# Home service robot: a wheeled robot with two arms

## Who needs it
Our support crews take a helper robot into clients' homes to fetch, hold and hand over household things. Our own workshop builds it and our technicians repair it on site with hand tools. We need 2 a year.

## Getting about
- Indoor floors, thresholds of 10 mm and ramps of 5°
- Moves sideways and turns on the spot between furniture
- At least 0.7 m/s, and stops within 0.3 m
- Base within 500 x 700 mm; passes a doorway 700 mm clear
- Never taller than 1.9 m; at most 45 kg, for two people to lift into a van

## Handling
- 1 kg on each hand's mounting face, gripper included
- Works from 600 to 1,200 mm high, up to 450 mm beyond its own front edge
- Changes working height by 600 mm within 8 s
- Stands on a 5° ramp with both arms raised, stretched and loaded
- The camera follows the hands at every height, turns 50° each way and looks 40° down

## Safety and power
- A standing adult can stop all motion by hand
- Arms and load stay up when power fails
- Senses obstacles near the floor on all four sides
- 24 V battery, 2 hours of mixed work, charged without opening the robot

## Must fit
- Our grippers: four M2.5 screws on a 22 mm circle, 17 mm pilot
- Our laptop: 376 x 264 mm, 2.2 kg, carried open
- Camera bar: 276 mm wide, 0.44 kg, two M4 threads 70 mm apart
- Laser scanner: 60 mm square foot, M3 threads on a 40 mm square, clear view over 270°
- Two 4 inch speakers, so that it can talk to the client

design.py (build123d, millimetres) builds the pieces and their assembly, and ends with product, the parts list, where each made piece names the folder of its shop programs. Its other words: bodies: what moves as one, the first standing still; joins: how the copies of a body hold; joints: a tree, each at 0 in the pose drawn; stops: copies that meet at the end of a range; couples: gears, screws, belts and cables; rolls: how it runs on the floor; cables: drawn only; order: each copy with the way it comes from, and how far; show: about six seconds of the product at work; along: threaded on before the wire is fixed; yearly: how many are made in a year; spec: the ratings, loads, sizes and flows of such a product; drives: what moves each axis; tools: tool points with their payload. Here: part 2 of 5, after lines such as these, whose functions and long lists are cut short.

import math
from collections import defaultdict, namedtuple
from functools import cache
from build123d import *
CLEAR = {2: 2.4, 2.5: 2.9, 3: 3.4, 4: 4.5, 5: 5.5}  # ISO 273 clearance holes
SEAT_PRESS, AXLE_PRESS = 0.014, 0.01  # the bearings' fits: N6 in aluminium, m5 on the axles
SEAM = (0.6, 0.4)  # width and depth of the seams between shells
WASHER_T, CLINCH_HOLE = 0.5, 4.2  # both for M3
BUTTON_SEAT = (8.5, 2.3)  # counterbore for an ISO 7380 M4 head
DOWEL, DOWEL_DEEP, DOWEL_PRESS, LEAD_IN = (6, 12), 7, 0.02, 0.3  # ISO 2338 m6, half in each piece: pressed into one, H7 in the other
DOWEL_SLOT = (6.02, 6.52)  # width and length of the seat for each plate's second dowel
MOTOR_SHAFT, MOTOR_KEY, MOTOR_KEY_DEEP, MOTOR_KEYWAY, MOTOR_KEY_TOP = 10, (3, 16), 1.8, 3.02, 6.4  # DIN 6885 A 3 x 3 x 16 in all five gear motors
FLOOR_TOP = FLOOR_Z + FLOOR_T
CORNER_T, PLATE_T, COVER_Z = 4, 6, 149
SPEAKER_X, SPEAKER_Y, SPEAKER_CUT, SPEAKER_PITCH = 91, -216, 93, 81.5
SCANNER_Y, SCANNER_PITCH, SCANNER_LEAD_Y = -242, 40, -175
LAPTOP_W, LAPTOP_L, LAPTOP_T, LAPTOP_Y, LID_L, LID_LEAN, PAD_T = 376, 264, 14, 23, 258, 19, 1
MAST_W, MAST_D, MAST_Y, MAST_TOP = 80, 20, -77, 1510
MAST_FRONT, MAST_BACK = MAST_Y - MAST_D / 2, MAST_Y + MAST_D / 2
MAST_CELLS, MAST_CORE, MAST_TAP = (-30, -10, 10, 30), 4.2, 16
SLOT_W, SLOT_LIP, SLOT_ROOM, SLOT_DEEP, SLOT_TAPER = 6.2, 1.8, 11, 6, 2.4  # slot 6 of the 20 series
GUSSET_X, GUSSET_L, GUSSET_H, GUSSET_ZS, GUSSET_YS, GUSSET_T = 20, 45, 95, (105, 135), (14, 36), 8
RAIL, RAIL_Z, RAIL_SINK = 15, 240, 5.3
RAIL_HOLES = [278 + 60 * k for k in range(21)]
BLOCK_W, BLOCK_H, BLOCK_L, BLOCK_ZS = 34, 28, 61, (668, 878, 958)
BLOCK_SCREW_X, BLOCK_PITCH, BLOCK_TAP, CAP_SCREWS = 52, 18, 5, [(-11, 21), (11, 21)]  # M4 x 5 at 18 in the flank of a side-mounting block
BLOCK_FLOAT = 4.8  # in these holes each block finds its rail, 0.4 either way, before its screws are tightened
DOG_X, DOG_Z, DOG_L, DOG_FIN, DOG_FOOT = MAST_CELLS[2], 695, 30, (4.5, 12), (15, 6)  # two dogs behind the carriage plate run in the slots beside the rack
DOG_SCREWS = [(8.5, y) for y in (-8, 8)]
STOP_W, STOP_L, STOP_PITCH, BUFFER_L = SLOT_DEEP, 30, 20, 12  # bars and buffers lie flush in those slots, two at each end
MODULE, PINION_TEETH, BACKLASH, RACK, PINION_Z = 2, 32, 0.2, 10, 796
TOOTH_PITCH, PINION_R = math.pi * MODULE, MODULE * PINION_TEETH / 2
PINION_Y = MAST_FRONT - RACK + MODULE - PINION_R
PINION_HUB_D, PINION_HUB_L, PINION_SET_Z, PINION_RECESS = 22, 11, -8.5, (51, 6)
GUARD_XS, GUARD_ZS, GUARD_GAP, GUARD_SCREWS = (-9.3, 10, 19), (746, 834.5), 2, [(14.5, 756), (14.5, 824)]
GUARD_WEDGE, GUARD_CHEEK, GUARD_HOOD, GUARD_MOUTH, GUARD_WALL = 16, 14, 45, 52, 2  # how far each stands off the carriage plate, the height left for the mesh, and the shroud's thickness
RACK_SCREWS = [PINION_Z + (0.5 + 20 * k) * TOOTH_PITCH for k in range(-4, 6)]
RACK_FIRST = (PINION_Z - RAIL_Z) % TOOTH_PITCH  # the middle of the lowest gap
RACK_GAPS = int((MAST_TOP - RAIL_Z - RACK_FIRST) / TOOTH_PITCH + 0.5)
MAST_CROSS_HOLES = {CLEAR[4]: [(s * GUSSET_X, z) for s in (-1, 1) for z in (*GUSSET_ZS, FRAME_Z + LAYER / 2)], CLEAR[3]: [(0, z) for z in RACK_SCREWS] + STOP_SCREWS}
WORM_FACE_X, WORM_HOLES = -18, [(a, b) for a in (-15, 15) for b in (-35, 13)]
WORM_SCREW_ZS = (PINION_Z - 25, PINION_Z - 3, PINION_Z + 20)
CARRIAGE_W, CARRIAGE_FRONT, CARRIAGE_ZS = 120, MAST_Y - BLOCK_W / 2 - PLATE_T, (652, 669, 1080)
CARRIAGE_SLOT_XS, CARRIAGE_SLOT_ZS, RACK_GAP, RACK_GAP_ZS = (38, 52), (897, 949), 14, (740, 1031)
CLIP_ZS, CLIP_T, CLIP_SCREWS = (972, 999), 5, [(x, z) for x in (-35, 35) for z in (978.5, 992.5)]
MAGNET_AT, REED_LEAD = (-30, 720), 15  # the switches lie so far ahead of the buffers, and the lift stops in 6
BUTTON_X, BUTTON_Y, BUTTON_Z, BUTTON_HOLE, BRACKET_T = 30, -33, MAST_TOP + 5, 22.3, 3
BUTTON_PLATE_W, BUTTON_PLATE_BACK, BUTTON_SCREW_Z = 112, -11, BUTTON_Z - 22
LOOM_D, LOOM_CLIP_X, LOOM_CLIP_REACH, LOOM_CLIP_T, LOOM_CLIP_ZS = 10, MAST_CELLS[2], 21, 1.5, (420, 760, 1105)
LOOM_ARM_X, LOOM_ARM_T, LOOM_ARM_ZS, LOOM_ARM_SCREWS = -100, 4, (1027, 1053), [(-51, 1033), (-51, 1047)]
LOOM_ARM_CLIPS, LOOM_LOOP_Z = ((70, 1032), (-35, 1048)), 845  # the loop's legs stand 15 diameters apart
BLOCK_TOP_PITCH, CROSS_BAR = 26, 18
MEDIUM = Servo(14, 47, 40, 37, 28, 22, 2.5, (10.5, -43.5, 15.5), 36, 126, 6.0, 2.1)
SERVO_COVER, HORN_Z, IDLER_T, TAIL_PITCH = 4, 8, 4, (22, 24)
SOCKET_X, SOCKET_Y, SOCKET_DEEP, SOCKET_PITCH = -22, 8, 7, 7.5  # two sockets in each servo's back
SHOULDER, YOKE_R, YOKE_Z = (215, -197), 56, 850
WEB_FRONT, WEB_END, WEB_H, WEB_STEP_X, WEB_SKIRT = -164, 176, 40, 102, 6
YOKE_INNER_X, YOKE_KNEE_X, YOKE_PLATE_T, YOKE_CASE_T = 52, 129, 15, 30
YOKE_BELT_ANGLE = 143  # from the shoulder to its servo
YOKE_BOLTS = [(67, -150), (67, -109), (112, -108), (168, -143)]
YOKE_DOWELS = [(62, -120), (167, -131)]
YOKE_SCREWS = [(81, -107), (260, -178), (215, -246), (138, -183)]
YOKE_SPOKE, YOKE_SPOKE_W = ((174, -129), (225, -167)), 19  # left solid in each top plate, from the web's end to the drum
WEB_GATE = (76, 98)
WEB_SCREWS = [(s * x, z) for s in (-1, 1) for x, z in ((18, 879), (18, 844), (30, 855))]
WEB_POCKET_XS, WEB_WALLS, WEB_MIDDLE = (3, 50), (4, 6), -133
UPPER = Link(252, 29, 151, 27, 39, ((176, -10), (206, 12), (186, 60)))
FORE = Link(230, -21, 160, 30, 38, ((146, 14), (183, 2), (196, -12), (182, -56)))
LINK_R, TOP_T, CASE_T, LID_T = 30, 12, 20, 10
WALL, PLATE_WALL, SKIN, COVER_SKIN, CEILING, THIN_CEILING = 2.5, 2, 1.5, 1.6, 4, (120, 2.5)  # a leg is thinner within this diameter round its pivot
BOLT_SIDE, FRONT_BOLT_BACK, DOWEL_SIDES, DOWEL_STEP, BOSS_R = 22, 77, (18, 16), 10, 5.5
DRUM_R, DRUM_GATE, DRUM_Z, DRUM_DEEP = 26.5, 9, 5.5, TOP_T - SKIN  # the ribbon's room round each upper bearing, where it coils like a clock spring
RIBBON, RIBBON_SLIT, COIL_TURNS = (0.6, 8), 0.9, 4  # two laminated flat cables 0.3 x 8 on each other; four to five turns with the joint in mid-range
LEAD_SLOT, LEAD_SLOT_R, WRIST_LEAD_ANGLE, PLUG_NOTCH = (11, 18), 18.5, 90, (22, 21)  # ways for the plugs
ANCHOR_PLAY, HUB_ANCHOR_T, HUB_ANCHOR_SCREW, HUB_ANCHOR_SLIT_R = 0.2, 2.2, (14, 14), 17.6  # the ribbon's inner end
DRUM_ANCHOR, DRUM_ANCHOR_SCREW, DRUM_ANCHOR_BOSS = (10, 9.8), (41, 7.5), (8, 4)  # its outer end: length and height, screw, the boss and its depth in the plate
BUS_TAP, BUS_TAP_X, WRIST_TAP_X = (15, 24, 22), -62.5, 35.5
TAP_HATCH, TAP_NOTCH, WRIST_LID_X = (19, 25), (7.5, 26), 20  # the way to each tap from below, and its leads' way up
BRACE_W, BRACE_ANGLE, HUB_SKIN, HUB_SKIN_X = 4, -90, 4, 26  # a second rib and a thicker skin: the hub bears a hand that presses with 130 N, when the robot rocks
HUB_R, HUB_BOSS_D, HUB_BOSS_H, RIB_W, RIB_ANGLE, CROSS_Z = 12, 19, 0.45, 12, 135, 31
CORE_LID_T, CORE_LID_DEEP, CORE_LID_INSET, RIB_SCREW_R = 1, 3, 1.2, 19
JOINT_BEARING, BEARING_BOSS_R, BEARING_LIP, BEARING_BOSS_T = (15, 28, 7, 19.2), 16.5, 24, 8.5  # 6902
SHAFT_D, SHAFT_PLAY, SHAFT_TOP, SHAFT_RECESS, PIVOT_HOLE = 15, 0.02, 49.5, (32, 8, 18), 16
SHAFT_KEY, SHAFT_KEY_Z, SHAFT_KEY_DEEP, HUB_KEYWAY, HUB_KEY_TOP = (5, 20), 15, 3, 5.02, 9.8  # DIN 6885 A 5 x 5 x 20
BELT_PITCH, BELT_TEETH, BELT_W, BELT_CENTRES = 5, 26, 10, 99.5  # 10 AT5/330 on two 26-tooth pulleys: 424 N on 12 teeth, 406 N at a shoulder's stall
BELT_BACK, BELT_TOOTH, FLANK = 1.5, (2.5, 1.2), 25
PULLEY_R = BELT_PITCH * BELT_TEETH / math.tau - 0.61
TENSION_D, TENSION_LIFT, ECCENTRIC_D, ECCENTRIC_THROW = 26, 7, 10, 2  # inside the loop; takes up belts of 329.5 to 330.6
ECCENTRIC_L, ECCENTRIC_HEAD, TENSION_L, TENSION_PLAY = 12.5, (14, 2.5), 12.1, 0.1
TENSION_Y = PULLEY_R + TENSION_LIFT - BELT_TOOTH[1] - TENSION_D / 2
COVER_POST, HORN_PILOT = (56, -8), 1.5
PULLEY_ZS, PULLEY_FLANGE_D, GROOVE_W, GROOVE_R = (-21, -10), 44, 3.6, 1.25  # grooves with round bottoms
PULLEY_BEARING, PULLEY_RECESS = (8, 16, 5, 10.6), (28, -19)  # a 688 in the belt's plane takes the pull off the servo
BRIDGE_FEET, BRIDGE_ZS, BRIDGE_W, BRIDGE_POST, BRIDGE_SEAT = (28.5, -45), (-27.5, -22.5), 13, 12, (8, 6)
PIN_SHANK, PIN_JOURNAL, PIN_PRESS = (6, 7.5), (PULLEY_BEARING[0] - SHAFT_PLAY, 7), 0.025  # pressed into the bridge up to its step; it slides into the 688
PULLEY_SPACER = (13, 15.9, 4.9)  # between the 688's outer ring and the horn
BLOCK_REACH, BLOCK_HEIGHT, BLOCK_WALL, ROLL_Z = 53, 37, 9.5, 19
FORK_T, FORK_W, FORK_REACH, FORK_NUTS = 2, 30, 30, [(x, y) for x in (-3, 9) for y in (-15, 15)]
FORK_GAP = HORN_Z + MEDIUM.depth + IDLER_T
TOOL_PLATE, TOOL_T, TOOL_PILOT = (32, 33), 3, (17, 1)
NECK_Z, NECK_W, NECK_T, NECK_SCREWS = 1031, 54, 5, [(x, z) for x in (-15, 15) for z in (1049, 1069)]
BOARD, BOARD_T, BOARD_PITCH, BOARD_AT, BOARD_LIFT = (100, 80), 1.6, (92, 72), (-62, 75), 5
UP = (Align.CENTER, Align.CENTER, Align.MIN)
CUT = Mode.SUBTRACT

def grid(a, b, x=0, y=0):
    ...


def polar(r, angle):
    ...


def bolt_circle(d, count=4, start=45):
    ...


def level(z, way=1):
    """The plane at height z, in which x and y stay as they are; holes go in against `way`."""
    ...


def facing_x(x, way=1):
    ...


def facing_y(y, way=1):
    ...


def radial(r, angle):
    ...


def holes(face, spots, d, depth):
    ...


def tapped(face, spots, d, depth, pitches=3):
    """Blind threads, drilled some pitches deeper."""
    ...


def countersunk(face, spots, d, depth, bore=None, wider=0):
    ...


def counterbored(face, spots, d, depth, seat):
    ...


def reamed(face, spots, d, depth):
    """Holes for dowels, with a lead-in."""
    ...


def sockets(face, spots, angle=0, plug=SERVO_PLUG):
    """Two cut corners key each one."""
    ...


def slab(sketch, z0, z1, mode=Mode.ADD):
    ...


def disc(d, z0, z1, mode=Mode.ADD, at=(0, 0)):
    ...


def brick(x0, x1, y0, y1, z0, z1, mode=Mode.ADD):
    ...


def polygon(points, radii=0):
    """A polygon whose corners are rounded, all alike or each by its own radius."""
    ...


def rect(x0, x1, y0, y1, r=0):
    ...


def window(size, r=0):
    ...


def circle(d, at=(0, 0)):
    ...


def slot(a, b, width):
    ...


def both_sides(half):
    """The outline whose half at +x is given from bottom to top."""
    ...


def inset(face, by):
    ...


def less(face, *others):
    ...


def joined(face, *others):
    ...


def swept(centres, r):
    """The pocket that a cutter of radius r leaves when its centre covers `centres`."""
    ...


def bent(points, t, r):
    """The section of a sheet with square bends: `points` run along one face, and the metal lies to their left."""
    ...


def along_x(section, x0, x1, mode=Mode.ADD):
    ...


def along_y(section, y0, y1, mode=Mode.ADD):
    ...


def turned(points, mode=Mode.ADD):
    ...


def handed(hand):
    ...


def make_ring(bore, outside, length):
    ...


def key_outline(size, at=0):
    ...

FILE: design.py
def make_speaker_frame():
    with BuildPart() as frame:
        slab(rect(-51, 51, -51, 51, 8), 0, 3)
        slab(rect(-49, 49, -49, 49, 7), 2, 3, CUT)
        turned([(0, -37), (30, -37), (30, -21), (46, -2), (46, 4), (43, 4), (43, -1), (27, -19.5), (0, -19.5)])
        disc(86, -1, 4, CUT)
        holes(level(2), grid(SPEAKER_PITCH, SPEAKER_PITCH), CLEAR[4], 2)
    return frame.part


def make_speaker_cone():
    with BuildPart() as cone:
        turned([(0, -19.5), (12, -19.5), (12, -14), (36, 2), (36, 4), (11, -12), (6, -9.5), (0, -8.5)])
    return cone.part


def make_speaker_surround():
    with BuildPart() as surround:
        turned([(36, 2), (43, 2), (43, 4), (41, 5.5), (38, 5.5), (36, 4)])
    return surround.part


def octagon(size, cut):
    half = size / 2
    return polygon(both_sides([(half - cut, -half), (half, cut - half), (half, half - cut), (half - cut, half)]))


def make_scanner_body():
    with BuildPart() as body:
        slab(rect(-30, 30, -30, 30, 3), 0, 20)
        slab(octagon(57, 6), 20, 39)
        for angle in range(45, 360, 90):  # flutes at the corners
            slab(Rot(0, 0, angle) * rect(34.5, 37, -2.5, 2.5), 22, 39, CUT)
        disc(50, 39, 42)
        holes(level(0, -1), grid(SCANNER_PITCH, SCANNER_PITCH), 3, 8)
    return body.part


def make_scanner_window():
    with BuildPart() as window:
        turned([(0, 42), (22.5, 42), (22.5, 76), (0, 76)])
    return window.part


def make_scanner_cap():
    with BuildPart() as cap:
        slab(octagon(52, 8), 76, 84)
        slab(octagon(49, 7), 84, 89)
        for angle in range(45, 360, 90):  # the lamp windows
            slab(Rot(0, 0, angle) * rect(28, 33, -5.5, 5.5, 1), 76, 81)
        for angle in range(0, 360, 90):  # the hollows between them
            slab(Rot(0, 0, angle) * rect(23, 27, -13, 13), 82, 87, CUT)
    return cap.part


def make_laptop():
    outline = rect(-LAPTOP_W / 2, LAPTOP_W / 2, 0, LAPTOP_L, [2, 2, 12, 12])
    with BuildPart() as laptop:
        slab(outline, 0, LAPTOP_T)
        chamfer(laptop.edges().group_by(Axis.Z)[-1], 1.5)
        slab(less(outline, inset(outline, SEAM[1])), 9, 9 + SEAM[0], CUT)
        brick(-152, 152, 54, 174, LAPTOP_T - 2, LAPTOP_T, CUT)
        with Locations(*[(20 * (col - 7), 64 + 20 * row, LAPTOP_T - 2) for row in range(5) for col in range(15)], *[(20 * col, 164, LAPTOP_T - 2) for col in (-7, -6, -5, -4, 4, 5, 6, 7)]):
            Box(16, 16, 2, align=UP)
        brick(-68, 68, 156, 172, LAPTOP_T - 2, LAPTOP_T)
        brick(-12, 58, 180, 238, LAPTOP_T - 0.7, LAPTOP_T, CUT)
        for x in (-12, 24):
            brick(x, x + 34, 240, 254, LAPTOP_T - 1, LAPTOP_T, CUT)
        for s in (-1, 1):
            along_x(circle(15, (6.5, LAPTOP_T + 5)), *sorted((s * 133, s * 161)))
    return laptop.part


def make_laptop_lid():
    half = LAPTOP_W / 2
    with BuildPart() as lid:
        along_x(polygon([(-6, 0), (6, 0), (6, LID_L), (-2, LID_L), (-6, LID_L - 9)]), -half, half)
        brick(15 - half, half - 15, 5, 6, 28, LID_L - 16, CUT)
        along_y(less(rect(-half, half, 0, LID_L), rect(SEAM[1] - half, half - SEAM[1], 0, LID_L - SEAM[1])), 1, 1 + SEAM[0], CUT)
        for s in (-1, 1):
            brick(s * 132.5, s * 161.5, -6, 6, 0, 12, CUT)
    return lid.part


def make_pad():
    with BuildPart() as pad:
        Box(25, 180, PAD_T, align=UP)
    return pad.part


def make_controller_board():
    with BuildPart() as board:
        slab(rect(-BOARD[0] / 2, BOARD[0] / 2, -BOARD[1] / 2, BOARD[1] / 2), 0, BOARD_T)
        holes(level(BOARD_T), grid(*BOARD_PITCH), 3.2, BOARD_T)
    return board.part


# ================================================================ mast and lift
def make_mast():
    w, room, floor = SLOT_W / 2, SLOT_ROOM / 2, SLOT_ROOM / 2 - SLOT_TAPER
    groove = polygon(both_sides([(w, 0), (w, SLOT_LIP), (room, SLOT_LIP), (room, SLOT_DEEP - SLOT_TAPER), (floor, SLOT_DEEP)]))
    mouths = [Pos(x, -s * MAST_D / 2) * Rot(0, 0, 90 - 90 * s) for x in MAST_CELLS for s in (-1, 1)] + [Pos(s * MAST_W / 2, 0) * Rot(0, 0, 90 * s) for s in (-1, 1)]
    void = polygon(both_sides([(3, -8.4), (3, -5.9), (6.4, -2.5), (6.4, 2.5), (3, 5.9), (3, 8.4)]))
    length = MAST_TOP - FLOOR_TOP
    with BuildPart() as mast:
        section = less(rect(-MAST_W / 2, MAST_W / 2, -MAST_D / 2, MAST_D / 2, 1.5), *[mouth * groove for mouth in mouths],
                       *[Pos(x, 0) * void for x in (-GUSSET_X, 0, GUSSET_X)], *[circle(MAST_CORE, (x, 0)) for x in MAST_CELLS])
        slab(section, 0, length)
        holes(level(0, -1), [(x, 0) for x in MAST_CELLS], 5, MAST_TAP)
        for d, spots in MAST_CROSS_HOLES.items():
            holes(facing_y(MAST_D / 2), [(x, z - FLOOR_TOP) for x, z in spots], d, MAST_D)
    return mast.part


def make_gusset():
    with BuildPart() as gusset:
        slab(polygon([(0, 0), (GUSSET_L, 0), (GUSSET_L, 20), (18, GUSSET_H), (0, GUSSET_H)], [0, 0, 5, 5, 0]), 0, GUSSET_T)
        tapped(facing_x(0, -1), [(z - FLOOR_TOP, GUSSET_T / 2) for z in GUSSET_ZS], 4, 12)
        tapped(facing_y(0, -1), [(y, GUSSET_T / 2) for y in GUSSET_YS], 4, 12)
    return gusset.part


def rail_section(play=0):
    half, waist = RAIL / 2 + play, 5.5 + play
    return polygon(both_sides([(half, -play), (half, 4), (waist, 6), (waist, 9), (half, 11), (half, RAIL - 1), (half - 1, RAIL + play)]))


def make_rail():
    spots = [(0, z - RAIL_Z) for z in RAIL_HOLES]
    with BuildPart() as rail:
        along_y(rail_section(), 0, MAST_TOP - RAIL_Z)
        holes(level(RAIL), spots, CLEAR[4], RAIL)
        holes(level(RAIL), spots, 7.5, RAIL_SINK)
    return rail.part


def make_ball_block():
    half = BLOCK_W / 2
    with BuildPart() as block:
        brick(-half, half, -20, 20, 4.3, BLOCK_H)
        brick(-4.5, 4.5, -20, 20, BLOCK_H - 0.5, BLOCK_H, CUT)
        along_y(rail_section(0.04), -20, 20, CUT)
        holes(level(BLOCK_H), grid(BLOCK_TOP_PITCH, BLOCK_TOP_PITCH), 4, 5)
        for s in (-1, 1):
            holes(facing_x(s * half, s), [(k * BLOCK_PITCH / 2, BLOCK_SCREW_X - MAST_W / 2) for k in (-1, 1)], 4, BLOCK_TAP)
            holes(facing_y(s * 20, s), CAP_SCREWS, 2.5, 5)
    return block.part


def make_block_cap():
    with BuildPart() as cap:
        brick(0.5 - BLOCK_W / 2, BLOCK_W / 2 - 0.5, 20, BLOCK_L / 2, 4.5, BLOCK_H - 1.5)
        along_y(rail_section(0.1), 20, BLOCK_L / 2, CUT)
        holes(facing_y(BLOCK_L / 2), CAP_SCREWS, 2.7, 12)
        holes(facing_y(BLOCK_L / 2), CAP_SCREWS, 5, 2.5)
    return cap.part


def make_rack():
    slope, length, depth = math.tan(math.radians(20)), MAST_TOP - RAIL_Z, 2.25 * MODULE
    gap = lambda below: TOOTH_PITCH / 4 + BACKLASH / 2 + (MODULE - below) * slope
    space = [(-gap(0), RACK), (-gap(depth), RACK - depth), (gap(depth), RACK - depth), (gap(0), RACK)]
    teeth = [(RACK_FIRST + k * TOOTH_PITCH + y, z) for k in range(RACK_GAPS) for y, z in space]
    with BuildPart() as rack:
        along_x(polygon([(0, 0), (0, RACK), *teeth, (length, RACK), (length, 0)]), -RACK / 2, RACK / 2)
        tapped(level(0, -1), [(0, z - RAIL_Z) for z in RACK_SCREWS], 3, 5.3, 2)
    return rack.part


def gear_outline():
    base, tip, root = PINION_R * math.cos(math.radians(20)), PINION_R + MODULE, PINION_R - 1.25 * MODULE
    involute = lambda r: math.tan(math.acos(base / r)) - math.acos(base / r)
    half = lambda r: math.degrees((TOOTH_PITCH / 2 - BACKLASH) / (2 * PINION_R) + involute(PINION_R) - involute(max(r, base)))
    edges = []
    for k in range(PINION_TEETH):
        a, b = 360 * k / PINION_TEETH, 360 * (k + 1) / PINION_TEETH
        flank = lambda s: [(*polar(r, a + s * half(r)), 0) for r in (root, PINION_R, tip)]
        edges += [Edge.make_three_point_arc(*flank(-1)), Edge.make_line(flank(-1)[2], flank(1)[2]), Edge.make_three_point_arc(*flank(1)[::-1]),
                  Edge.make_line(flank(1)[0], (*polar(root, b - half(root)), 0))]
    return Face(Wire(edges))


def make_pinion():
    with BuildPart() as pinion:
        slab(gear_outline(), -RACK / 2, RACK / 2)
        disc(PINION_RECESS[0], -RACK / 2, PINION_RECESS[1] - RACK / 2, CUT)
        disc(PINION_HUB_D, -RACK / 2 - PINION_HUB_L, RACK / 2)
        disc(MOTOR_SHAFT, -RACK / 2 - PINION_HUB_L, RACK / 2, CUT)
        brick(0, MOTOR_KEY_TOP, -MOTOR_KEYWAY / 2, MOTOR_KEYWAY / 2, -RACK / 2 - PINION_HUB_L, RACK / 2, CUT)
        holes(radial(PINION_HUB_D / 2, 180), [(0, PINION_SET_Z)], 4, PINION_HUB_D / 2)
    return pinion.part


def make_lift_motor():
    """Worm gearbox with its mounting face on z = 0; the motor hangs below it."""
    with BuildPart() as motor:
        slab(rect(-20, 20, -40, 18, 3), -33, 0)
        disc(16, 0, 1)
        along_y(circle(42, (0, -21.5)), -103, -40)
        along_y(circle(36, (0, -21.5)), -112, -103)
        disc(MOTOR_SHAFT + 0.06, -12, 1, CUT)
        holes(level(0), WORM_HOLES, 4, 8)
    return motor.part


def make_nip_guard():
    """Upright like the carriage plate. A wedge below and a hood above fill both nips; a cheek between them covers the mesh, and a shroud the pinion's front."""
    middle, r = (PINION_Z, CARRIAGE_FRONT - PINION_Y), PINION_R + MODULE + GUARD_GAP
    rim, front = circle(2 * r, middle), less(circle(2 * (r + GUARD_WALL), middle), rect(0, 2 * PINION_Z, -2 * r, GUARD_CHEEK / 2))
    (inner, outer, edge), (bottom, top) = GUARD_XS, GUARD_ZS
    with BuildPart() as guard:
        along_x(less(rect(bottom, PINION_Z - GUARD_MOUTH / 2, 0, GUARD_WEDGE), rim), inner, outer)
        along_x(less(rect(PINION_Z + GUARD_MOUTH / 2, top, 0, GUARD_HOOD), rim), inner, outer)
        brick(RACK / 2 + GUARD_GAP, outer, bottom, top, 0, GUARD_CHEEK)
        along_x(less(front, rim), inner, outer)
        along_x(front, RACK / 2 + GUARD_GAP, outer)
        slab(rect(outer, edge, bottom, top, [0, 3, 3, 0]), 0, CLIP_T)
        holes(level(CLIP_T), GUARD_SCREWS, CLEAR[3], CLIP_T)
    return guard.part


def make_lift_dog():
    """Its foot lies on the back of the carriage plate, and its fin reaches 5 into the mast's slot."""
    (fin, reach), (width, thick) = DOG_FIN, DOG_FOOT
    with BuildPart() as dog:
        brick(-fin / 2, width, -DOG_L / 2, DOG_L / 2, 0, thick)
        brick(-fin / 2, fin / 2, -DOG_L / 2, DOG_L / 2, thick, reach)
        countersunk(level(thick), DOG_SCREWS, 4, thick)
    return dog.part


def make_lift_stop():
    """Two screws through the mast draw it onto the slot's floor and take the blow in shear."""
    with BuildPart() as stop:
        Box(STOP_W, STOP_L, STOP_W, align=UP)
        holes(level(STOP_W), [(0, s * STOP_PITCH / 2) for s in (-1, 1)], 3, STOP_W)
    return stop.part


def make_lift_buffer():
    with BuildPart() as buffer:
        Box(STOP_W, BUFFER_L, STOP_W, align=UP)
    return buffer.part


def make_loom_arm():
    """It holds the loom's moving end far behind the mast, and stays 85 above the laptop's lid with the lift down."""
    t, front, end = LOOM_ARM_T, CARRIAGE_FRONT - LOOM_ARM_T, LOOM_ARM_CLIPS[0][0] + 8
    with BuildPart() as arm:
        slab(bent([(LOOM_ARM_X, end), (LOOM_ARM_X, front), (LOOM_ARM_SCREWS[0][0] + 9, front)], t, t), *LOOM_ARM_ZS)
        holes(facing_y(front, -1), LOOM_ARM_SCREWS, CLEAR[4], t)
        holes(facing_x(LOOM_ARM_X, -1), LOOM_ARM_CLIPS, 4, t)
        along_x(slot(*[(y, sum(LOOM_ARM_ZS) / 2) for y in (LOOM_ARM_CLIPS[1][0] + 18, LOOM_ARM_CLIPS[0][0] - 18)], 14), LOOM_ARM_X, LOOM_ARM_X + t, CUT)
    return arm.part


def make_lift_motor_plate():
    foot, rim = CARRIAGE_FRONT - PINION_Y, PINION_R + MODULE + GUARD_GAP + GUARD_WALL  # it closes the nip guard's open side
    with BuildPart() as plate:
        slab(rect(-rim, foot, -43, rim, [4, 0, 0, 4]), 0, PLATE_T)
        holes(level(PLATE_T), [(0, 0)], PINION_HUB_D + 2, PLATE_T)
        holes(level(PLATE_T), WORM_HOLES, CLEAR[4], PLATE_T)
        tapped(facing_x(foot), [(z - PINION_Z, PLATE_T / 2) for z in WORM_SCREW_ZS], 3, 8)
    return plate.part


BLOCK_SCREWS = [(s * BLOCK_SCREW_X, z + k * BLOCK_PITCH / 2) for s in (-1, 1) for z in BLOCK_ZS for k in (-1, 1)]
SLOT_SCREWS = [spot for spot in BLOCK_SCREWS if spot[1] == CARRIAGE_SLOT_ZS[1]]
SUNK_SCREWS = [spot for spot in BLOCK_SCREWS if spot not in SLOT_SCREWS]


def make_carriage_plate():
    """Upright (x across, y up), with its back on z = 0."""
    half, (toe, bottom, top), gap = CARRIAGE_W / 2, CARRIAGE_ZS, RACK_GAP / 2
    side = [(44, bottom), (44, toe), (half, toe), (half, 1055), (37, 1058), (24, top)]
    front = level(PLATE_T)
    with BuildPart() as plate:
        slab(polygon(both_sides(side), [4, 3, 3, 13, 10, 12, 12, 10, 13, 3, 3, 4]), 0, PLATE_T)
        slab(rect(-gap, gap, *RACK_GAP_ZS, 3.5), 0, PLATE_T, CUT)
        brick(-gap, gap, bottom, top, 0, 3.5, CUT)  # the rack passes behind the bridges
        for x in [s * x for s in (-1, 1) for x in CARRIAGE_SLOT_XS]:
            slab(slot((x, CARRIAGE_SLOT_ZS[0]), (x, CARRIAGE_SLOT_ZS[1]), BLOCK_FLOAT), 0, PLATE_T, CUT)
        counterbored(front, SUNK_SCREWS, BLOCK_FLOAT, PLATE_T, BUTTON_SEAT)
        holes(front, WEB_SCREWS + NECK_SCREWS + LOOM_ARM_SCREWS + [(s * (DOG_X + x), DOG_Z + z) for s in (-1, 1) for x, z in DOG_SCREWS], 4, PLATE_T)
        holes(front, CLIP_SCREWS + GUARD_SCREWS, 3, PLATE_T)
        holes(front, [(-30, 1014), (30, 1014)], CLEAR[5], PLATE_T)
        countersunk(level(0, -1), [(WORM_FACE_X + PLATE_T / 2, z) for z in WORM_SCREW_ZS], 3, PLATE_T)
        holes(level(0, -1), [MAGNET_AT], 6.1, 2)
    return plate.part


def make_carriage_clip():
    """The ribbed bar across the carriage, whose ears reach round the upper blocks."""
    (z0, z1), inner, ear = CLIP_ZS, MAST_W / 2 + BLOCK_H + 0.5, -45
    middle = (z0 + z1) / 2
    with BuildPart() as clip:
        brick(-inner - 3.5, inner + 3.5, z0, z1, 0, CLIP_T)
        for s in (-1, 1):
            along_x(less(rect(z0, z1, ear, 0, [6, 6, 0, 0]), slot((middle, ear + 7), (middle, -4), 5)), *sorted((s * inner, s * (inner + 3.5))))
            for z in sorted({z for _, z in CLIP_SCREWS}):
                panel = rect(s * 7, s * 61, z - 4.5, z + 4.5)
                ribs = [slot((s * x - 6, z - 6), (s * x + 6, z + 6), 1.2) for x in (15, 23, 47, 55)]
                for cell in panel.cut(*ribs, rect(s * 31, s * 39, z0, z1)).faces():
                    slab(cell, CLIP_T - 1.8, CLIP_T, CUT)
        holes(level(CLIP_T), CLIP_SCREWS, CLEAR[3], CLIP_T)
    return clip.part


def make_button_plate():
    t, half, root = BRACKET_T, BUTTON_PLATE_W / 2, 3 * BRACKET_T
    with BuildPart() as plate:
        along_x(bent([(root, 0), (0, 0), (0, -32)], t, t), -MAST_W / 2 - 2, MAST_W / 2 + 2)
        slab(rect(-half, half, root - 1, BUTTON_PLATE_BACK - MAST_BACK, [2, 2, 12, 12]), -t, 0)
        holes(level(0), [(s * BUTTON_X, BUTTON_Y - MAST_BACK) for s in (-1, 1)], BUTTON_HOLE, t)
        holes(facing_y(t), [(x, BUTTON_SCREW_Z - BUTTON_Z) for x in MAST_CELLS[1:3]], CLEAR[4], t)
    return plate.part


def make_stop_body():
    with BuildPart() as body:
        turned([(0, -16), (11, -16), (11, 0), (14.2, 0), (14.2, 4), (12.5, 6), (12.5, 12), (0, 12)])
    return body.part


def make_stop_head():
    with BuildPart() as head:
        turned([(0, 17), (12.6, 17), (12.6, 10), (15, 10), (15, 21), (19, 21.5), (20.5, 24), (20, 27), (16.5, 30), (0, 31)])
    return head.part


def make_stop_nut():
    return make_ring(22, 29, 6)


def make_stop_contacts():
    with BuildPart() as contacts:
        brick(-15, 15, -20, 20, -42, -16)
        for z in (-24, -33):  # the seams between its layers
            slab(less(window((30, 40)), inset(window((30, 40)), SEAM[1])), z, z + SEAM[0], CUT)
        disc(29, -16, -10)
        disc(22, -16, -10, CUT)
    return contacts.part


def make_stop_blocks():
    with BuildPart() as blocks:
        brick(-12, 12, -18, 18, -58, -42)
        for y in (-6, 6):
            brick(-12, 12, y - 1, y + 1, -58, -47, CUT)
    return blocks.part


def make_reed_switch():
    with BuildPart() as switch:
        along_y(polygon(both_sides([(4.5, -4.3), (4.5, -SLOT_LIP), (3, -SLOT_LIP), (3, 0)])), -12, 12)
    return switch.part


def make_loom_clip():
    eye = (LOOM_CLIP_REACH, LOOM_D / 2 + LOOM_CLIP_T)
    with BuildPart() as clip:
        along_y(less(joined(rect(-5, LOOM_CLIP_REACH, 0, LOOM_CLIP_T), circle(LOOM_D + 2.8, eye)), circle(LOOM_D, eye)), -6, 6)
        disc(CLEAR[4], 0, LOOM_CLIP_T, CUT)
    return clip.part


# ================================================================ servos
def servo_holes(servo):
    front, back, side = servo.holes
    return [(x, s * side) for x in (front, back) for s in (-1, 1)]


def servo_cover(servo, play=0):
    r = servo.horn / 2 + play
    return joined(circle(2 * r), rect(servo.holes[1] + 5.5 - play, 0, -r, r, [5, 0, 0, 5]))


def tail_holes(servo):
    return grid(*TAIL_PITCH, y=-servo.depth / 2)


@cache
def make_servo_case(servo):
    length = servo.head + servo.tail
    with BuildPart() as case:
        with BuildSketch(Plane.XY.offset(-servo.depth)) as outline:
            with Locations((servo.head - length / 2, 0)):
                Rectangle(length, servo.width)
            chamfer(outline.vertices(), 2.5)
        extrude(amount=servo.depth)
        slab(servo_cover(servo), 0, SERVO_COVER)
        for s in (-1, 1):  # the waist between the two rows of lugs
            brick(servo.holes[1] + 4, servo.holes[0] - 4, s * (servo.width / 2 - 1), s * servo.width / 2, 6 - servo.depth, -6, CUT)
            for z in (-11, 11 - servo.depth):  # the seams of its three shells
                brick(servo.holes[1] + 4, servo.holes[0] - 4, s * (servo.width / 2 - 1 - SEAM[1]), s * servo.width / 2, z, z + SEAM[0], CUT)
        disc(8.06, -servo.depth, SERVO_COVER, CUT)
        holes(level(0), servo_holes(servo), 2.7, servo.depth)
        if servo.seat < servo.depth:
            for face in (level(0), level(-servo.depth, -1)):
                holes(face, servo_holes(servo), 4.8, servo.depth - servo.seat)
        holes(facing_x(-servo.tail, -1), tail_holes(servo), 2.5, 6.5)
        sockets(level(-servo.depth, -1), [(SOCKET_X, s * SOCKET_Y) for s in (-1, 1)])
    return case.part


@cache
def make_servo_output(servo, idler=False):
    with BuildPart() as output:
        disc(8, -servo.depth, HORN_Z)
        disc(servo.horn, SERVO_COVER + 0.1, HORN_Z)
        holes(level(HORN_Z), bolt_circle(servo.pcd), servo.screw, HORN_Z - SERVO_COVER)
        if idler:
            disc(servo.horn, -servo.depth - IDLER_T, -servo.depth - 0.1)
            disc(8, -servo.depth - 0.1, -servo.depth)
            holes(level(-servo.depth - IDLER_T, -1), bolt_circle(servo.pcd), servo.screw, IDLER_T)
    return output.part

def make_servo_fork():
    """Its base lies on z = 0; the legs stand up at both ends of y and take the horn and the idler."""
    half = FORK_GAP / 2 + FORK_T
    with BuildPart() as fork:
        along_x(bent([(-half, FORK_REACH + FORK_W / 2), (-half, 0), (half, 0), (half, FORK_REACH + FORK_W / 2)], FORK_T, FORK_T), -FORK_W / 2, FORK_W / 2)
        along_y(less(rect(-FORK_W, FORK_W, FORK_REACH, FORK_REACH + FORK_W), circle(FORK_W, (0, FORK_REACH))), -half, half, CUT)
        for z in (10.5, 15.5):
            along_y(slot((-7, z), (7, z), 3), -half, half, CUT)
        holes(facing_y(half), [(x, FORK_REACH + z) for x, z in bolt_circle(MEDIUM.pcd)], CLEAR[2.5], 2 * half)
        holes(facing_y(half), [(0, FORK_REACH)], 10, 2 * half)
        holes(level(FORK_T), bolt_circle(MEDIUM.pcd), CLEAR[2.5], FORK_T)
        holes(level(FORK_T), [(0, 0)], 10, FORK_T)
        holes(level(FORK_T), FORK_NUTS, CLINCH_HOLE, FORK_T)
    return fork.part


def make_tool_plate():
    with BuildPart() as plate:
        slab(rect(-TOOL_PLATE[0] / 2, TOOL_PLATE[0] / 2, -TOOL_PLATE[1] / 2, TOOL_PLATE[1] / 2, 4), 0, TOOL_T)
        countersunk(level(TOOL_T), grid(*TAIL_PITCH), 2.5, TOOL_T)
        holes(level(TOOL_T), bolt_circle(MEDIUM.pcd, start=0), 2.5, TOOL_T)  # repeats the horn's 22 mm circle
        counterbored(level(TOOL_T), [(0, 0)], 8, TOOL_T, TOOL_PILOT)
    return plate.part


# ================================================================ the joint that shoulders, elbows and wrists share
def groove_centre():
    """The radius at which the centre of a groove's round bottom lies."""
    return PULLEY_R - (GROOVE_W / 2 - GROOVE_R / math.cos(math.radians(FLANK))) / math.tan(math.radians(FLANK))


def pulley_outline():
    foot = Vector(groove_centre(), 0)
    groove = swept(polygon([tuple(foot + Vector(polar(reach, angle)))[:2] for reach, angle in ((0, 0), (2, -FLANK), (2, FLANK))]), GROOVE_R)
    return less(circle(2 * PULLEY_R), *[Rot(0, 0, 360 * k / BELT_TEETH) * groove for k in range(BELT_TEETH)])


def make_joint_shaft():
    """z = 0 is the face of the fork's lower leg. The key at +x drives the link; the cross screw above it draws the shaft against the hub."""
    (bottom, top), r, seat, (recess, deep, drill) = PULLEY_ZS, (SHAFT_D - SHAFT_PLAY) / 2, -JOINT_BEARING[2], SHAFT_RECESS
    with BuildPart() as shaft:
        slab(pulley_outline(), bottom, top)
        turned([(0, top), (PULLEY_FLANGE_D / 2, top), (PULLEY_FLANGE_D / 2, top + 1), (HUB_BOSS_D / 2, top + 1), (HUB_BOSS_D / 2, seat), (r, seat), (r, SHAFT_TOP - 0.8), (r - 0.8, SHAFT_TOP), (0, SHAFT_TOP)])
        turned([(0, bottom), (recess / 2, bottom), (recess / 2, bottom + deep), (drill / 2, bottom + deep), (0, bottom + deep + 0.18 * drill)], CUT)
        along_x(key_outline(SHAFT_KEY, SHAFT_KEY_Z), SHAFT_D / 2 - SHAFT_KEY_DEEP, r, CUT)
        holes(radial(r, 0), [(0, CROSS_Z)], 4, 2 * r)
    return shaft.part


PULLEY_BEARING_Z, BRIDGE_BOSS_Z = (sum(PULLEY_ZS) - PULLEY_BEARING[2]) / 2, PULLEY_RECESS[1] - 0.5


def make_drive_pulley():
    (bottom, top), (recess, floor), r = PULLEY_ZS, PULLEY_RECESS, (PULLEY_BEARING[1] - SEAT_PRESS) / 2
    with BuildPart() as pulley:
        slab(pulley_outline(), bottom, top)
        disc(PULLEY_FLANGE_D, bottom - 1, bottom)
        disc(MEDIUM.horn + 3.5, top, HORN_PILOT - HORN_Z)
        disc(MEDIUM.horn + 0.05, -HORN_Z, HORN_PILOT - HORN_Z, CUT)  # centres it on the horn
        disc(recess, bottom - 1, floor, CUT)  # room for the screws' heads
        turned([(0, floor), (r - 1.5, floor), (r - 1.5, PULLEY_BEARING_Z), (r, PULLEY_BEARING_Z), (r, -HORN_Z - LEAD_IN), (r + LEAD_IN, -HORN_Z), (0, -HORN_Z)], CUT)
        holes(level(-HORN_Z), bolt_circle(MEDIUM.pcd), CLEAR[2.5], 20)
    return pulley.part


def make_pulley_bridge():
    """It spans the drive pulley and holds the pin on which that runs; the pin centres it before its screws are tightened."""
    (bottom, top), feet = BRIDGE_ZS, [(x, 0) for x in BRIDGE_FEET]
    with BuildPart() as bridge:
        slab(slot(*feet, BRIDGE_W), bottom, top)
        for foot in feet:
            disc(BRIDGE_POST, top, -BEARING_BOSS_T, at=foot)
        disc(BRIDGE_POST, top, BRIDGE_BOSS_Z)
        reamed(level(BRIDGE_BOSS_Z), [(0, 0)], PIN_SHANK[0], BRIDGE_BOSS_Z - bottom)
        counterbored(level(bottom, -1), feet, CLEAR[4], -bottom, BRIDGE_SEAT)
    return bridge.part


def make_bridge_pin():
    """z = 0 is the step that sits on the bridge. The bearing's inner ring stands still under the belt's pull, so a sliding fit serves."""
    shank, journal, foot, top = (PIN_SHANK[0] + PIN_PRESS) / 2, PIN_JOURNAL[0] / 2, -PIN_SHANK[1], PIN_JOURNAL[1]
    with BuildPart() as pin:
        turned([(0, foot), (shank - 0.5, foot), (shank, foot + 0.5), (shank, 0), (journal, 0), (journal, top - 0.5), (journal - 0.5, top), (0, top)])
    return pin.part


def make_pulley_spacer():
    return make_ring(*PULLEY_SPACER)


def make_belt():
    """It runs from the servo along x; the tension roller lifts the span at +y from inside."""
    half, (tip, high) = BELT_CENTRES / 2, BELT_TOOTH
    roller, smaller = Vector(half, TENSION_Y), PULLEY_R - TENSION_D / 2 - high
    lean = math.degrees(math.atan2(TENSION_Y, half) - math.asin(smaller / roller.length))
    normal, other = Vector(polar(1, 90 + lean)), lambda point: Vector(BELT_CENTRES - point.X, point.Y)

    def run(r):
        arc, line, low, end, leave, meet = Edge.make_three_point_arc, Edge.make_line, Vector(0, -r), Vector(-r, 0), normal * r, roller + normal * (r - smaller)
        return Face(Wire([line(low, other(low)), arc(other(low), other(end), other(leave)), line(other(leave), other(meet)),
                          arc(other(meet), (half, TENSION_Y + r - smaller), meet), line(meet, leave), arc(leave, end, low)]))

    land, flare = PULLEY_R + 0.02, (high + 0.2) * math.tan(math.radians(FLANK))
    tooth = polygon(both_sides([(tip / 2, land - high), (tip / 2 + flare, land + 0.2)]))
    steps = range(9, int(half) + 1, BELT_PITCH)  # the teeth in mesh left out
    teeth = [Pos(9.75 + BELT_PITCH * k, 0) * Rot(0, 0, 180) * tooth for k in range(2 * len(steps) - 1)]
    teeth += [place * tooth for x in steps for place in (Rot(0, 0, lean) * Pos(x, 0), Pos(BELT_CENTRES, 0) * Rot(0, 0, -lean) * Pos(-x, 0))]
    with BuildPart() as belt:
        slab(less(run(PULLEY_R + BELT_BACK), less(run(land), *teeth)), -BELT_W / 2, BELT_W / 2)
    return belt.part


def make_eccentric():
    """A pin in the small hole turns it about its screw, which then clamps it."""
    top = ECCENTRIC_L + ECCENTRIC_HEAD[1]
    with BuildPart() as eccentric:
        turned([(0, 0), (ECCENTRIC_D / 2 - 0.3, 0), (ECCENTRIC_D / 2, 0.3), (ECCENTRIC_D / 2, ECCENTRIC_L), (ECCENTRIC_HEAD[0] / 2, ECCENTRIC_L), (ECCENTRIC_HEAD[0] / 2, top), (0, top)])
        holes(level(top), [(ECCENTRIC_THROW, 0)], CLEAR[3], top)
        holes(level(top), [(-3, 0)], 2.2, 4)
    return eccentric.part


def make_tension_roller():
    return make_ring(ECCENTRIC_D + TENSION_PLAY, TENSION_D, TENSION_L)


def bearing_seat(at, z, way):
    """A seat for the 6902 that opens toward `way`, with a lead-in and room for the inner ring."""
    r, width = (JOINT_BEARING[1] - SEAT_PRESS) / 2, JOINT_BEARING[2]
    section = [(0, 0), (r + 0.3, 0), (r, 0.3), (r, width), (BEARING_LIP / 2, width), (BEARING_LIP / 2, BEARING_BOSS_T), (0, BEARING_BOSS_T)]
    revolve(Pos(*at, z) * (Plane.XZ * polygon([(x, -way * depth) for x, depth in section])), Axis((*at, 0), (0, 0, 1)), mode=CUT)


Fork = namedtuple("Fork", "outline pivot servo bolts dowels screws bridge side")  # side: where the tension roller lies, 1 to the left of the belt


def belt_spot(servo, pivot, along, across):
    """A place measured from the servo's axis, along the belt and to its left."""
    way = (Vector(pivot) - servo.position).normalized()
    return tuple(servo.position + way * along + Vector(-way.Y, way.X) * across)[:2]


def tension_spot(fork, along=0):
    return belt_spot(fork.servo, fork.pivot, BELT_CENTRES / 2 + along, fork.side * TENSION_Y)


def bridge_feet(fork):
    return [tuple((fork.servo * Rot(0, 0, fork.bridge) * Pos(x, 0)).position)[:2] for x in BRIDGE_FEET]


def dowel_seats(fork, way, depth):
    """They open toward `way` on z = 0. The dowel nearer the bearing sets the plate's place; the other only stops it turning, in a slot that points at the first."""
    (width, length), (near, far) = DOWEL_SLOT, sorted(fork.dowels, key=lambda spot: math.dist(spot, fork.pivot))
    ends = [belt_spot(Pos(*far), near, s * (length - width) / 2, 0) for s in (-1, 1)]
    reamed(level(0, way), [near], DOWEL[0], depth)
    slab(slot(*ends, width), 0, -way * depth, CUT)
    chamfer(edges(Select.LAST).filter_by_position(Axis.Z, 0, 0), LEAD_IN)


def hollow(outline, spots, r=4.5, centres=None, hub=None):
    """The pocket inside a wall, with corners of radius r; it leaves a boss at each of `spots`, and a `hub` of that place and radius."""
    gaps = [outline.outer_wire().distance_to((*spot, 0)) for spot in spots]
    bosses = [(spot, max(min(gap - 2, BOSS_R), 4.5)) for spot, gap in zip(spots, gaps)] + [hub] * bool(hub)
    return swept(less(centres or inset(outline, PLATE_WALL + r), *[circle(2 * (radius + r), spot) for spot, radius in bosses]), r)


def top_plate(fork, thick, hand, ring=0, centres=None):
    """The fork's upper leg, pocketed from below, with the ribbon's drum round its bearing; the bolts end in it, so that its top stays plain."""
    gate = slot(*[belt_spot(fork.servo, fork.pivot, BELT_CENTRES - r, 0) for r in (DRUM_R - DRUM_GATE / 2, DRUM_R + DRUM_GATE)], DRUM_GATE)
    anchor = belt_spot(fork.servo, fork.pivot, BELT_CENTRES - DRUM_ANCHOR_SCREW[0], -hand * DRUM_ANCHOR_SCREW[1])
    with BuildPart() as plate:
        slab(fork.outline, 0, thick)
        slab(hollow(fork.outline, fork.bolts + fork.dowels, centres=centres, hub=(fork.pivot, DRUM_R + PLATE_WALL)), 0, thick - SKIN, CUT)
        for room in (less(circle(2 * DRUM_R, fork.pivot), circle(2 * BEARING_BOSS_R, fork.pivot)), gate):
            slab(room, 0, DRUM_DEEP, CUT)
        disc(DRUM_ANCHOR_BOSS[0], DRUM_ANCHOR_BOSS[1], thick, at=anchor)
        tapped(level(DRUM_ANCHOR_BOSS[1], -1), [anchor], 3, 5.2, 2)
        bearing_seat(fork.pivot, 0, -1)
        holes(level(thick), [fork.pivot], PIVOT_HOLE, thick)
        if ring:
            holes(level(thick), [fork.pivot], ring, 1)
        tapped(level(0, -1), fork.bolts, 4, 9.1, 1.7)
        dowel_seats(fork, -1, DOWEL_DEEP)
        handed(hand)
    return plate.part


def make_drum_anchor():
    """x runs from the pivot through the drum's gate, which its round nose lines. The ribbon is potted in the slit with epoxy."""
    (length, height), (x, y), half, slit, nose = DRUM_ANCHOR, DRUM_ANCHOR_SCREW, DRUM_GATE / 2 - ANCHOR_PLAY, RIBBON_SLIT / 2, DRUM_R - 0.5
    seat, floor = DRUM_ANCHOR_BOSS[1] - ANCHOR_PLAY, DRUM_Z - RIBBON[1] / 2 - 2 * ANCHOR_PLAY
    with BuildPart() as anchor:
        slab(rect(nose, nose + length, -half, half, [1.9, 1.9, 1.9, 1.9]), 0, floor)
        for s in (-1, 1):
            slab(rect(nose, nose + length, s * slit, s * half, 1.9), 0, height)
        slab(rect(nose + length / 2, x + 5, 2 * slit, y + 5, [0, 4, 4, 4]), 0, seat)
        countersunk(level(0, -1), [(x, y)], 3, seat)
    return anchor.part


def lower_leg(fork, thick, hand, hatch=True):
    """The fork's lower leg, with its top on z = 0: it carries the servo and houses the belt. With the cover off, the link's tap lies open behind the bridge."""
    tension, feet = tension_spot(fork, ECCENTRIC_THROW), bridge_feet(fork)
    bosses, hub = [*fork.screws, *fork.dowels, *feet, tension], (fork.pivot, BEARING_BOSS_R)
    thin = less(inset(fork.outline, PLATE_WALL + 4.5), less(circle(1000), circle(THIN_CEILING[0], fork.pivot)))
    with BuildPart() as leg:
        slab(fork.outline, -thick, 0)
        slab(hollow(fork.outline, fork.screws), -thick, -BEARING_BOSS_T, CUT)
        slab(hollow(fork.outline, bosses, hub=hub), -BEARING_BOSS_T, -CEILING, CUT)
        slab(hollow(fork.outline, bosses, centres=thin, hub=hub), -CEILING, -THIN_CEILING[1], CUT)
        tapped(level(-BEARING_BOSS_T, -1), [tension], 3, 5.8, 1.6)
        bearing_seat(fork.pivot, 0, 1)
        slab(fork.servo * servo_cover(MEDIUM, 0.5), -CEILING, 0, CUT)
        if hatch:
            slab(fork.servo * Pos(BUS_TAP_X, 0) * window(TAP_HATCH, 5.5), -CEILING, 0, CUT)
        holes(level(0), [tuple((fork.servo * Pos(*spot)).position)[:2] for spot in servo_holes(MEDIUM)], 2.5, CEILING)
        holes(level(0), fork.bolts, CLEAR[4], CEILING)
        holes(level(0), feet, 4, BEARING_BOSS_T)
        dowel_seats(fork, 1, BEARING_BOSS_T)
        tapped(level(-thick, -1), fork.screws, 3, 8)
        handed(hand)
    return leg.part


def belt_cover(outline, screws, thick, hand):
    """A tray with its rim on z = 0."""
    with BuildPart() as cover:
        slab(outline, -thick, 0)
        slab(hollow(outline, screws), COVER_SKIN - thick, 0, CUT)
        countersunk(level(-thick, -1), screws, 3, thick)
        handed(hand)
    return cover.part


def hub_keyway(angle):
    return [tuple((Rot(0, 0, angle) * Pos(x, s * HUB_KEYWAY / 2)).position)[:2] for x, s in ((0, -1), (HUB_KEY_TOP, -1), (HUB_KEY_TOP, 1), (0, 1))]


def lead_slot(play=0):
    width, length = LEAD_SLOT
    return slot(*[(LEAD_SLOT_R, s * (length - width) / 2) for s in (-1, 1)], width - 2 * play)


def make_hub_anchor():
    """It is screwed under the core's skin, which is z = 0, and fills the slot. The ribbon is folded once and potted in the slit with epoxy."""
    with BuildPart() as anchor:
        slab(lead_slot(ANCHOR_PLAY), -HUB_ANCHOR_T, HUB_SKIN - ANCHOR_PLAY)
        slab(slot((LEAD_SLOT_R, LEAD_SLOT[1] / 2 - 4), HUB_ANCHOR_SCREW, 8), -HUB_ANCHOR_T, 0)
        brick(HUB_ANCHOR_SLIT_R - RIBBON_SLIT / 2, HUB_ANCHOR_SLIT_R + RIBBON_SLIT / 2, -LEAD_SLOT[1], RIBBON[1] / 2 + ANCHOR_PLAY, -HUB_ANCHOR_T, HUB_SKIN, CUT)
        holes(level(0), [HUB_ANCHOR_SCREW], CLEAR[3], HUB_ANCHOR_T)
    return anchor.part


def hub_features(height, half, angle, hand=1, lead_angle=0):
    """The bore of a core with its keyway and the cross screw's hole, and the slot and thread for the ribbon's anchor."""
    screw = Rot(0, 0, lead_angle) * Pos(HUB_ANCHOR_SCREW[0], hand * HUB_ANCHOR_SCREW[1])
    disc(HUB_BOSS_D, -HUB_BOSS_H, height + HUB_BOSS_H)
    turned([(0, -HUB_BOSS_H), (SHAFT_D / 2 + 0.4, -HUB_BOSS_H), (SHAFT_D / 2, 0.4 - HUB_BOSS_H), (SHAFT_D / 2, height + HUB_BOSS_H), (0, height + HUB_BOSS_H)], CUT)
    slab(polygon(hub_keyway(angle)), -HUB_BOSS_H, height + HUB_BOSS_H, CUT)
    slab(Rot(0, 0, lead_angle) * lead_slot(), height - HUB_SKIN, height, CUT)
    holes(level(height), [tuple(screw.position)[:2]], 3, HUB_SKIN)
    countersunk(radial(half, angle), [(0, CROSS_Z - 0.5)], 4, half, 4.2, 0.9)


def dowel_holes(spots, height):
    """Reamed right through, so that the dowels of both legs stand in line."""
    for face in (level(height), level(0, -1)):
        reamed(face, spots, DOWEL[0] - DOWEL_PRESS, height)


def hub_island(r, *ribs):
    """The hub and the ribs (angle, width) that tie it to the wall, grown by the cutter's radius."""
    return joined(circle(2 * (HUB_R + r)), *[Rot(0, 0, angle) * rect(0, 45, -width / 2 - r, width / 2 + r) for angle, width in ribs])


def core_lid(outline, screws, bore=HUB_BOSS_D + 1):
    with BuildPart() as lid:
        slab(outline, 0, CORE_LID_T)
        disc(bore, 0, CORE_LID_T, CUT)
        holes(level(CORE_LID_T), screws, CLEAR[3], CORE_LID_T)
    return lid.part


# ================================================================ yoke
YOKE_SERVO = tuple(Vector(SHOULDER) + Vector(polar(BELT_CENTRES, YOKE_BELT_ANGLE)))[:2]


@cache
def yoke_outline():
    (x, y), back = SHOULDER, CARRIAGE_FRONT
    reach = math.hypot(x - YOKE_KNEE_X, y - back)
    leave = math.degrees(math.atan2(back - y, YOKE_KNEE_X - x) - math.acos(YOKE_R / reach))
    rim = lambda angle: tuple(a + b for a, b in zip(SHOULDER, polar(YOKE_R, angle)))
    with BuildSketch(mode=Mode.PRIVATE) as outline:
        with BuildLine():
            FilletPolyline((68, WEB_FRONT - 2), (YOKE_INNER_X, WEB_FRONT - 2), (YOKE_INNER_X, back), (YOKE_KNEE_X, back), rim(leave), radius=12)
            ThreePointArc(rim(leave), rim(-45), rim(-140))
            ThreePointArc(rim(-140), (126, -183), (68, WEB_FRONT - 2))
        make_face()
    face = outline.face()
    return face if face.normal_at().Z > 0 else -face


@cache
def yoke_fork_outline():
    """The lower leg keeps behind the web's skirt."""
    skirt = WEB_FRONT + WEB_SKIRT + 0.3
    return less(yoke_outline(), polygon([(0, -200), (WEB_STEP_X, -200), (WEB_STEP_X, skirt), (YOKE_INNER_X + 4, skirt), (YOKE_INNER_X + 4, 0), (0, 0)], [0, 0, 5.5, 6, 0, 0]))


def yoke_fork(outline):
    return Fork(outline, SHOULDER, Pos(*YOKE_SERVO), YOKE_BOLTS, YOKE_DOWELS, YOKE_SCREWS, YOKE_BELT_ANGLE - 180, 1)


def yoke_top(hand):
    """The spoke and the drum's thick floor hold the shoulder's upper bearing square to its shaft."""
    centres = less(inset(yoke_outline(), PLATE_WALL + 4.5), slot(*YOKE_SPOKE, YOKE_SPOKE_W + 2 * 4.5))
    return top_plate(yoke_fork(yoke_outline()), YOKE_PLATE_T, hand, ring=28, centres=centres)


def make_left_yoke_top():
    return yoke_top(1)


def make_right_yoke_top():
    return yoke_top(-1)


def make_left_yoke_fork():
    return lower_leg(yoke_fork(yoke_fork_outline()), YOKE_PLATE_T, 1, hatch=False)


def make_right_yoke_fork():
    return lower_leg(yoke_fork(yoke_fork_outline()), YOKE_PLATE_T, -1, hatch=False)


def make_left_yoke_case():
    return belt_cover(yoke_outline(), YOKE_SCREWS, YOKE_CASE_T, 1)


def make_right_yoke_case():
    return belt_cover(yoke_outline(), YOKE_SCREWS, YOKE_CASE_T, -1)


def make_yoke_web():
    """z = 0 is where the two lower legs bear on it."""
    back, low, skirt = CARRIAGE_FRONT, -YOKE_PLATE_T, WEB_FRONT + WEB_SKIRT
    side = [(WEB_END, WEB_FRONT), (WEB_END, back - 19), (YOKE_KNEE_X, back)]
    bay = polygon([(YOKE_INNER_X, WEB_FRONT + 1), (WEB_END - 1, WEB_FRONT + 1), (WEB_END - 1, back - 20), (YOKE_KNEE_X, back - 1), (YOKE_INNER_X, back - 1)], [0, 14, 0, 0, 0])
    wing = hollow(bay, YOKE_BOLTS + YOKE_DOWELS, 7.5)
    with BuildPart() as web:
        slab(polygon(both_sides(side), [15, 5, 12, 12, 5, 15]), low, WEB_H)
        for s in (-1, 1):
            flip = lambda face: face if s > 0 else face.mirror(Plane.YZ)
            slab(flip(polygon([(YOKE_INNER_X + 3.7, 0), (YOKE_INNER_X + 3.7, skirt), (WEB_STEP_X - 0.3, skirt), (WEB_STEP_X - 0.3, -200), (200, -200), (200, 0)], [0, 5.5, 6, 0, 0, 0])), low, 0, CUT)
            slab(flip(wing), 0, WEB_H, CUT)
            slab(rect(*[s * x for x in WEB_POCKET_XS], WEB_FRONT + WEB_WALLS[0], back - WEB_WALLS[1], 7.5), low, WEB_H, CUT)
            holes(level(WEB_H), [(s * x, y) for x, y in YOKE_BOLTS], CLEAR[4], WEB_H)
            dowel_holes([(s * x, y) for x, y in YOKE_DOWELS], WEB_H)
        slab(slot((-62, WEB_MIDDLE), (62, WEB_MIDDLE), 13), low, 12, CUT)  # cable way through the ribs
        brick(-WEB_GATE[1], -WEB_GATE[0], back - 20, back, 4, WEB_H, CUT)  # the leads' way in
        spots = [(x, z - YOKE_Z) for x, z in WEB_SCREWS]
        holes(facing_y(back), spots, CLEAR[4], 20)
        holes(facing_y(WEB_FRONT, -1), spots, 6, 20)
    return web.part


# ================================================================ links: x runs from pivot to pivot
def station(link, back, side=0):
    """The place on a link's bowed middle line that lies `back` from the far pivot, moved `side` to the left."""
    sign, r = math.copysign(1, link.bow), link.length ** 2 / (8 * abs(link.bow)) + abs(link.bow) / 2
    angle = math.asin(link.length / (2 * r)) - 2 * math.asin(back / (2 * r))
    return Pos(link.length / 2 + r * math.sin(angle), link.bow - sign * r * (1 - math.cos(angle))) * Rot(0, 0, -sign * math.degrees(angle)) * Pos(0, side)


def spot(link, back, side=0):
    return tuple(station(link, back, side).position)[:2]


def bowed(link, near, far, half):
    """The link's outline between two stations, with round ends."""
    point = lambda back, x, y: (station(link, back) * Pos(x, y)).position
    middle, arc = (near + far) / 2, Edge.make_three_point_arc
    return Face(Wire([arc(point(near, 0, -half), point(middle, 0, -half), point(far, 0, -half)), arc(point(far, 0, -half), point(far, half, 0), point(far, 0, half)),
                      arc(point(far, 0, half), point(middle, 0, half), point(near, 0, half)), arc(point(near, 0, half), point(near, -half, 0), point(near, 0, -half))]))


@cache
def link_fork(link):
    sign, backs, pivot = math.copysign(1, link.bow), (FRONT_BOLT_BACK, link.plate + 8), (link.length, 0)
    bolts = [spot(link, back, s * BOLT_SIDE) for back in backs for s in (-1, 1)]
    dowels = [spot(link, back + s * DOWEL_STEP, -sign * side) for back, s, side in zip(backs, (-1, 1), DOWEL_SIDES)]
    servo = Pos(*spot(link, BELT_CENTRES)) * Rot(0, 0, station(link, BELT_CENTRES + 16).orientation.Z)
    screws = [spot(link, link.plate + LINK_R - 6), belt_spot(servo, pivot, COVER_POST[0], sign * COVER_POST[1])]
    return Fork(bowed(link, link.plate, 0, LINK_R), pivot, servo, bolts, dowels, screws, 0, sign)


def rib_angle(link):
    return math.copysign(RIB_ANGLE, link.bow)


def lid_seat(link, play=0):
    end = station(link, link.plate + 25) * rect(0, 300, -90, 90)
    boss = circle(2 * (BOSS_R + 6), link_fork(link).dowels[1])
    return swept(less(bowed(link, link.length, 0, link.half - CORE_LID_INSET - 6), end, boss), 6 - play)


def lid_screws(link):
    return [polar(RIB_SCREW_R, rib_angle(link)), spot(link, link.plate + 42 if link.half < LINK_R else link.plate + 35)]


def core(link, hand):
    """The link's middle layer, pocketed from below; its round end turns in the fork before it."""
    fork, nose = link_fork(link), link.nose
    beyond = polygon([*nose, (300, 1.5 * nose[-1][1]), (300, 5 * nose[0][1])], [0, *[12] * (len(nose) - 2), 0, 0, 0])
    whole = bowed(link, link.length, 0, link.half)
    hub = hub_island(5.5, (rib_angle(link), RIB_W), (BRACE_ANGLE * fork.side, BRACE_W))
    *_, behind, ahead = bowed(link, link.length, 0, link.half - WALL - 5.5).cut(hub, swept(beyond, WALL + 5.5)).faces().sort_by(SortBy.AREA)
    ahead = less(ahead, circle(9 + 2 * 5.5, lid_screws(link)[1]))
    room = lambda centres: hollow(whole, fork.bolts + fork.dowels, 5.5, centres)
    with BuildPart() as part:
        slab(less(whole, beyond), 0, link.height)
        slab(swept(behind, 5.5), 0, link.height - SKIN, CUT)
        slab(room(ahead), 0, link.height - HUB_SKIN, CUT)
        slab(room(less(ahead, rect(-LINK_R, HUB_SKIN_X + 5.5, -2 * LINK_R, 2 * LINK_R))), link.height - HUB_SKIN, link.height - SKIN, CUT)
        slab(lid_seat(link), 0, CORE_LID_DEEP, CUT)
        for opening in (rect(-MEDIUM.tail - 0.7, MEDIUM.head + 0.7, -MEDIUM.width / 2 - 0.7, MEDIUM.width / 2 + 0.7, 5.5), rect(-MEDIUM.tail - TAP_NOTCH[0], 0, -TAP_NOTCH[1] / 2, TAP_NOTCH[1] / 2, 5.5)):
            slab(fork.servo * opening, link.height - SKIN, link.height, CUT)
        hub_features(link.height, link.half, rib_angle(link), hand)
        holes(level(link.height), fork.bolts, CLEAR[4], link.height)
        dowel_holes(fork.dowels, link.height)
        tapped(level(CORE_LID_DEEP, -1), lid_screws(link), 3, 7)
        handed(hand)
    return part.part


def make_left_upper_arm_core():
    return core(UPPER, 1)


def make_left_upper_arm_top():
    return top_plate(link_fork(UPPER), TOP_T, 1)


def make_left_upper_arm_case():
    return lower_leg(link_fork(UPPER), CASE_T, 1)


def make_left_upper_arm_cover():
    return belt_cover(link_fork(UPPER).outline, link_fork(UPPER).screws, LID_T, 1)


def make_right_upper_arm_core():
    return core(UPPER, -1)


def make_right_upper_arm_top():
    return top_plate(link_fork(UPPER), TOP_T, -1)


def make_right_upper_arm_case():
    return lower_leg(link_fork(UPPER), CASE_T, -1)


def make_right_upper_arm_cover():
    return belt_cover(link_fork(UPPER).outline, link_fork(UPPER).screws, LID_T, -1)


def make_left_forearm_core():
    return core(FORE, 1)


def make_left_forearm_top():
    return top_plate(link_fork(FORE), TOP_T, 1)


def make_left_forearm_case():
    return lower_leg(link_fork(FORE), CASE_T, 1)


def make_left_forearm_cover():
    return belt_cover(link_fork(FORE).outline, link_fork(FORE).screws, LID_T, 1)


def make_right_forearm_core():
    return core(FORE, -1)


def make_right_forearm_top():
    return top_plate(link_fork(FORE), TOP_T, -1)


def make_right_forearm_case():
    return lower_leg(link_fork(FORE), CASE_T, -1)


def make_right_forearm_cover():
    return belt_cover(link_fork(FORE).outline, link_fork(FORE).screws, LID_T, -1)


def make_upper_arm_lid():
    return core_lid(lid_seat(UPPER, 0.25), lid_screws(UPPER))


def make_forearm_lid():
    return core_lid(lid_seat(FORE, 0.25), lid_screws(FORE))


BLOCK_LID_SCREWS = [(BLOCK_REACH - BLOCK_WALL - 4.5, s * (LINK_R - 7)) for s in (-1, 1)]
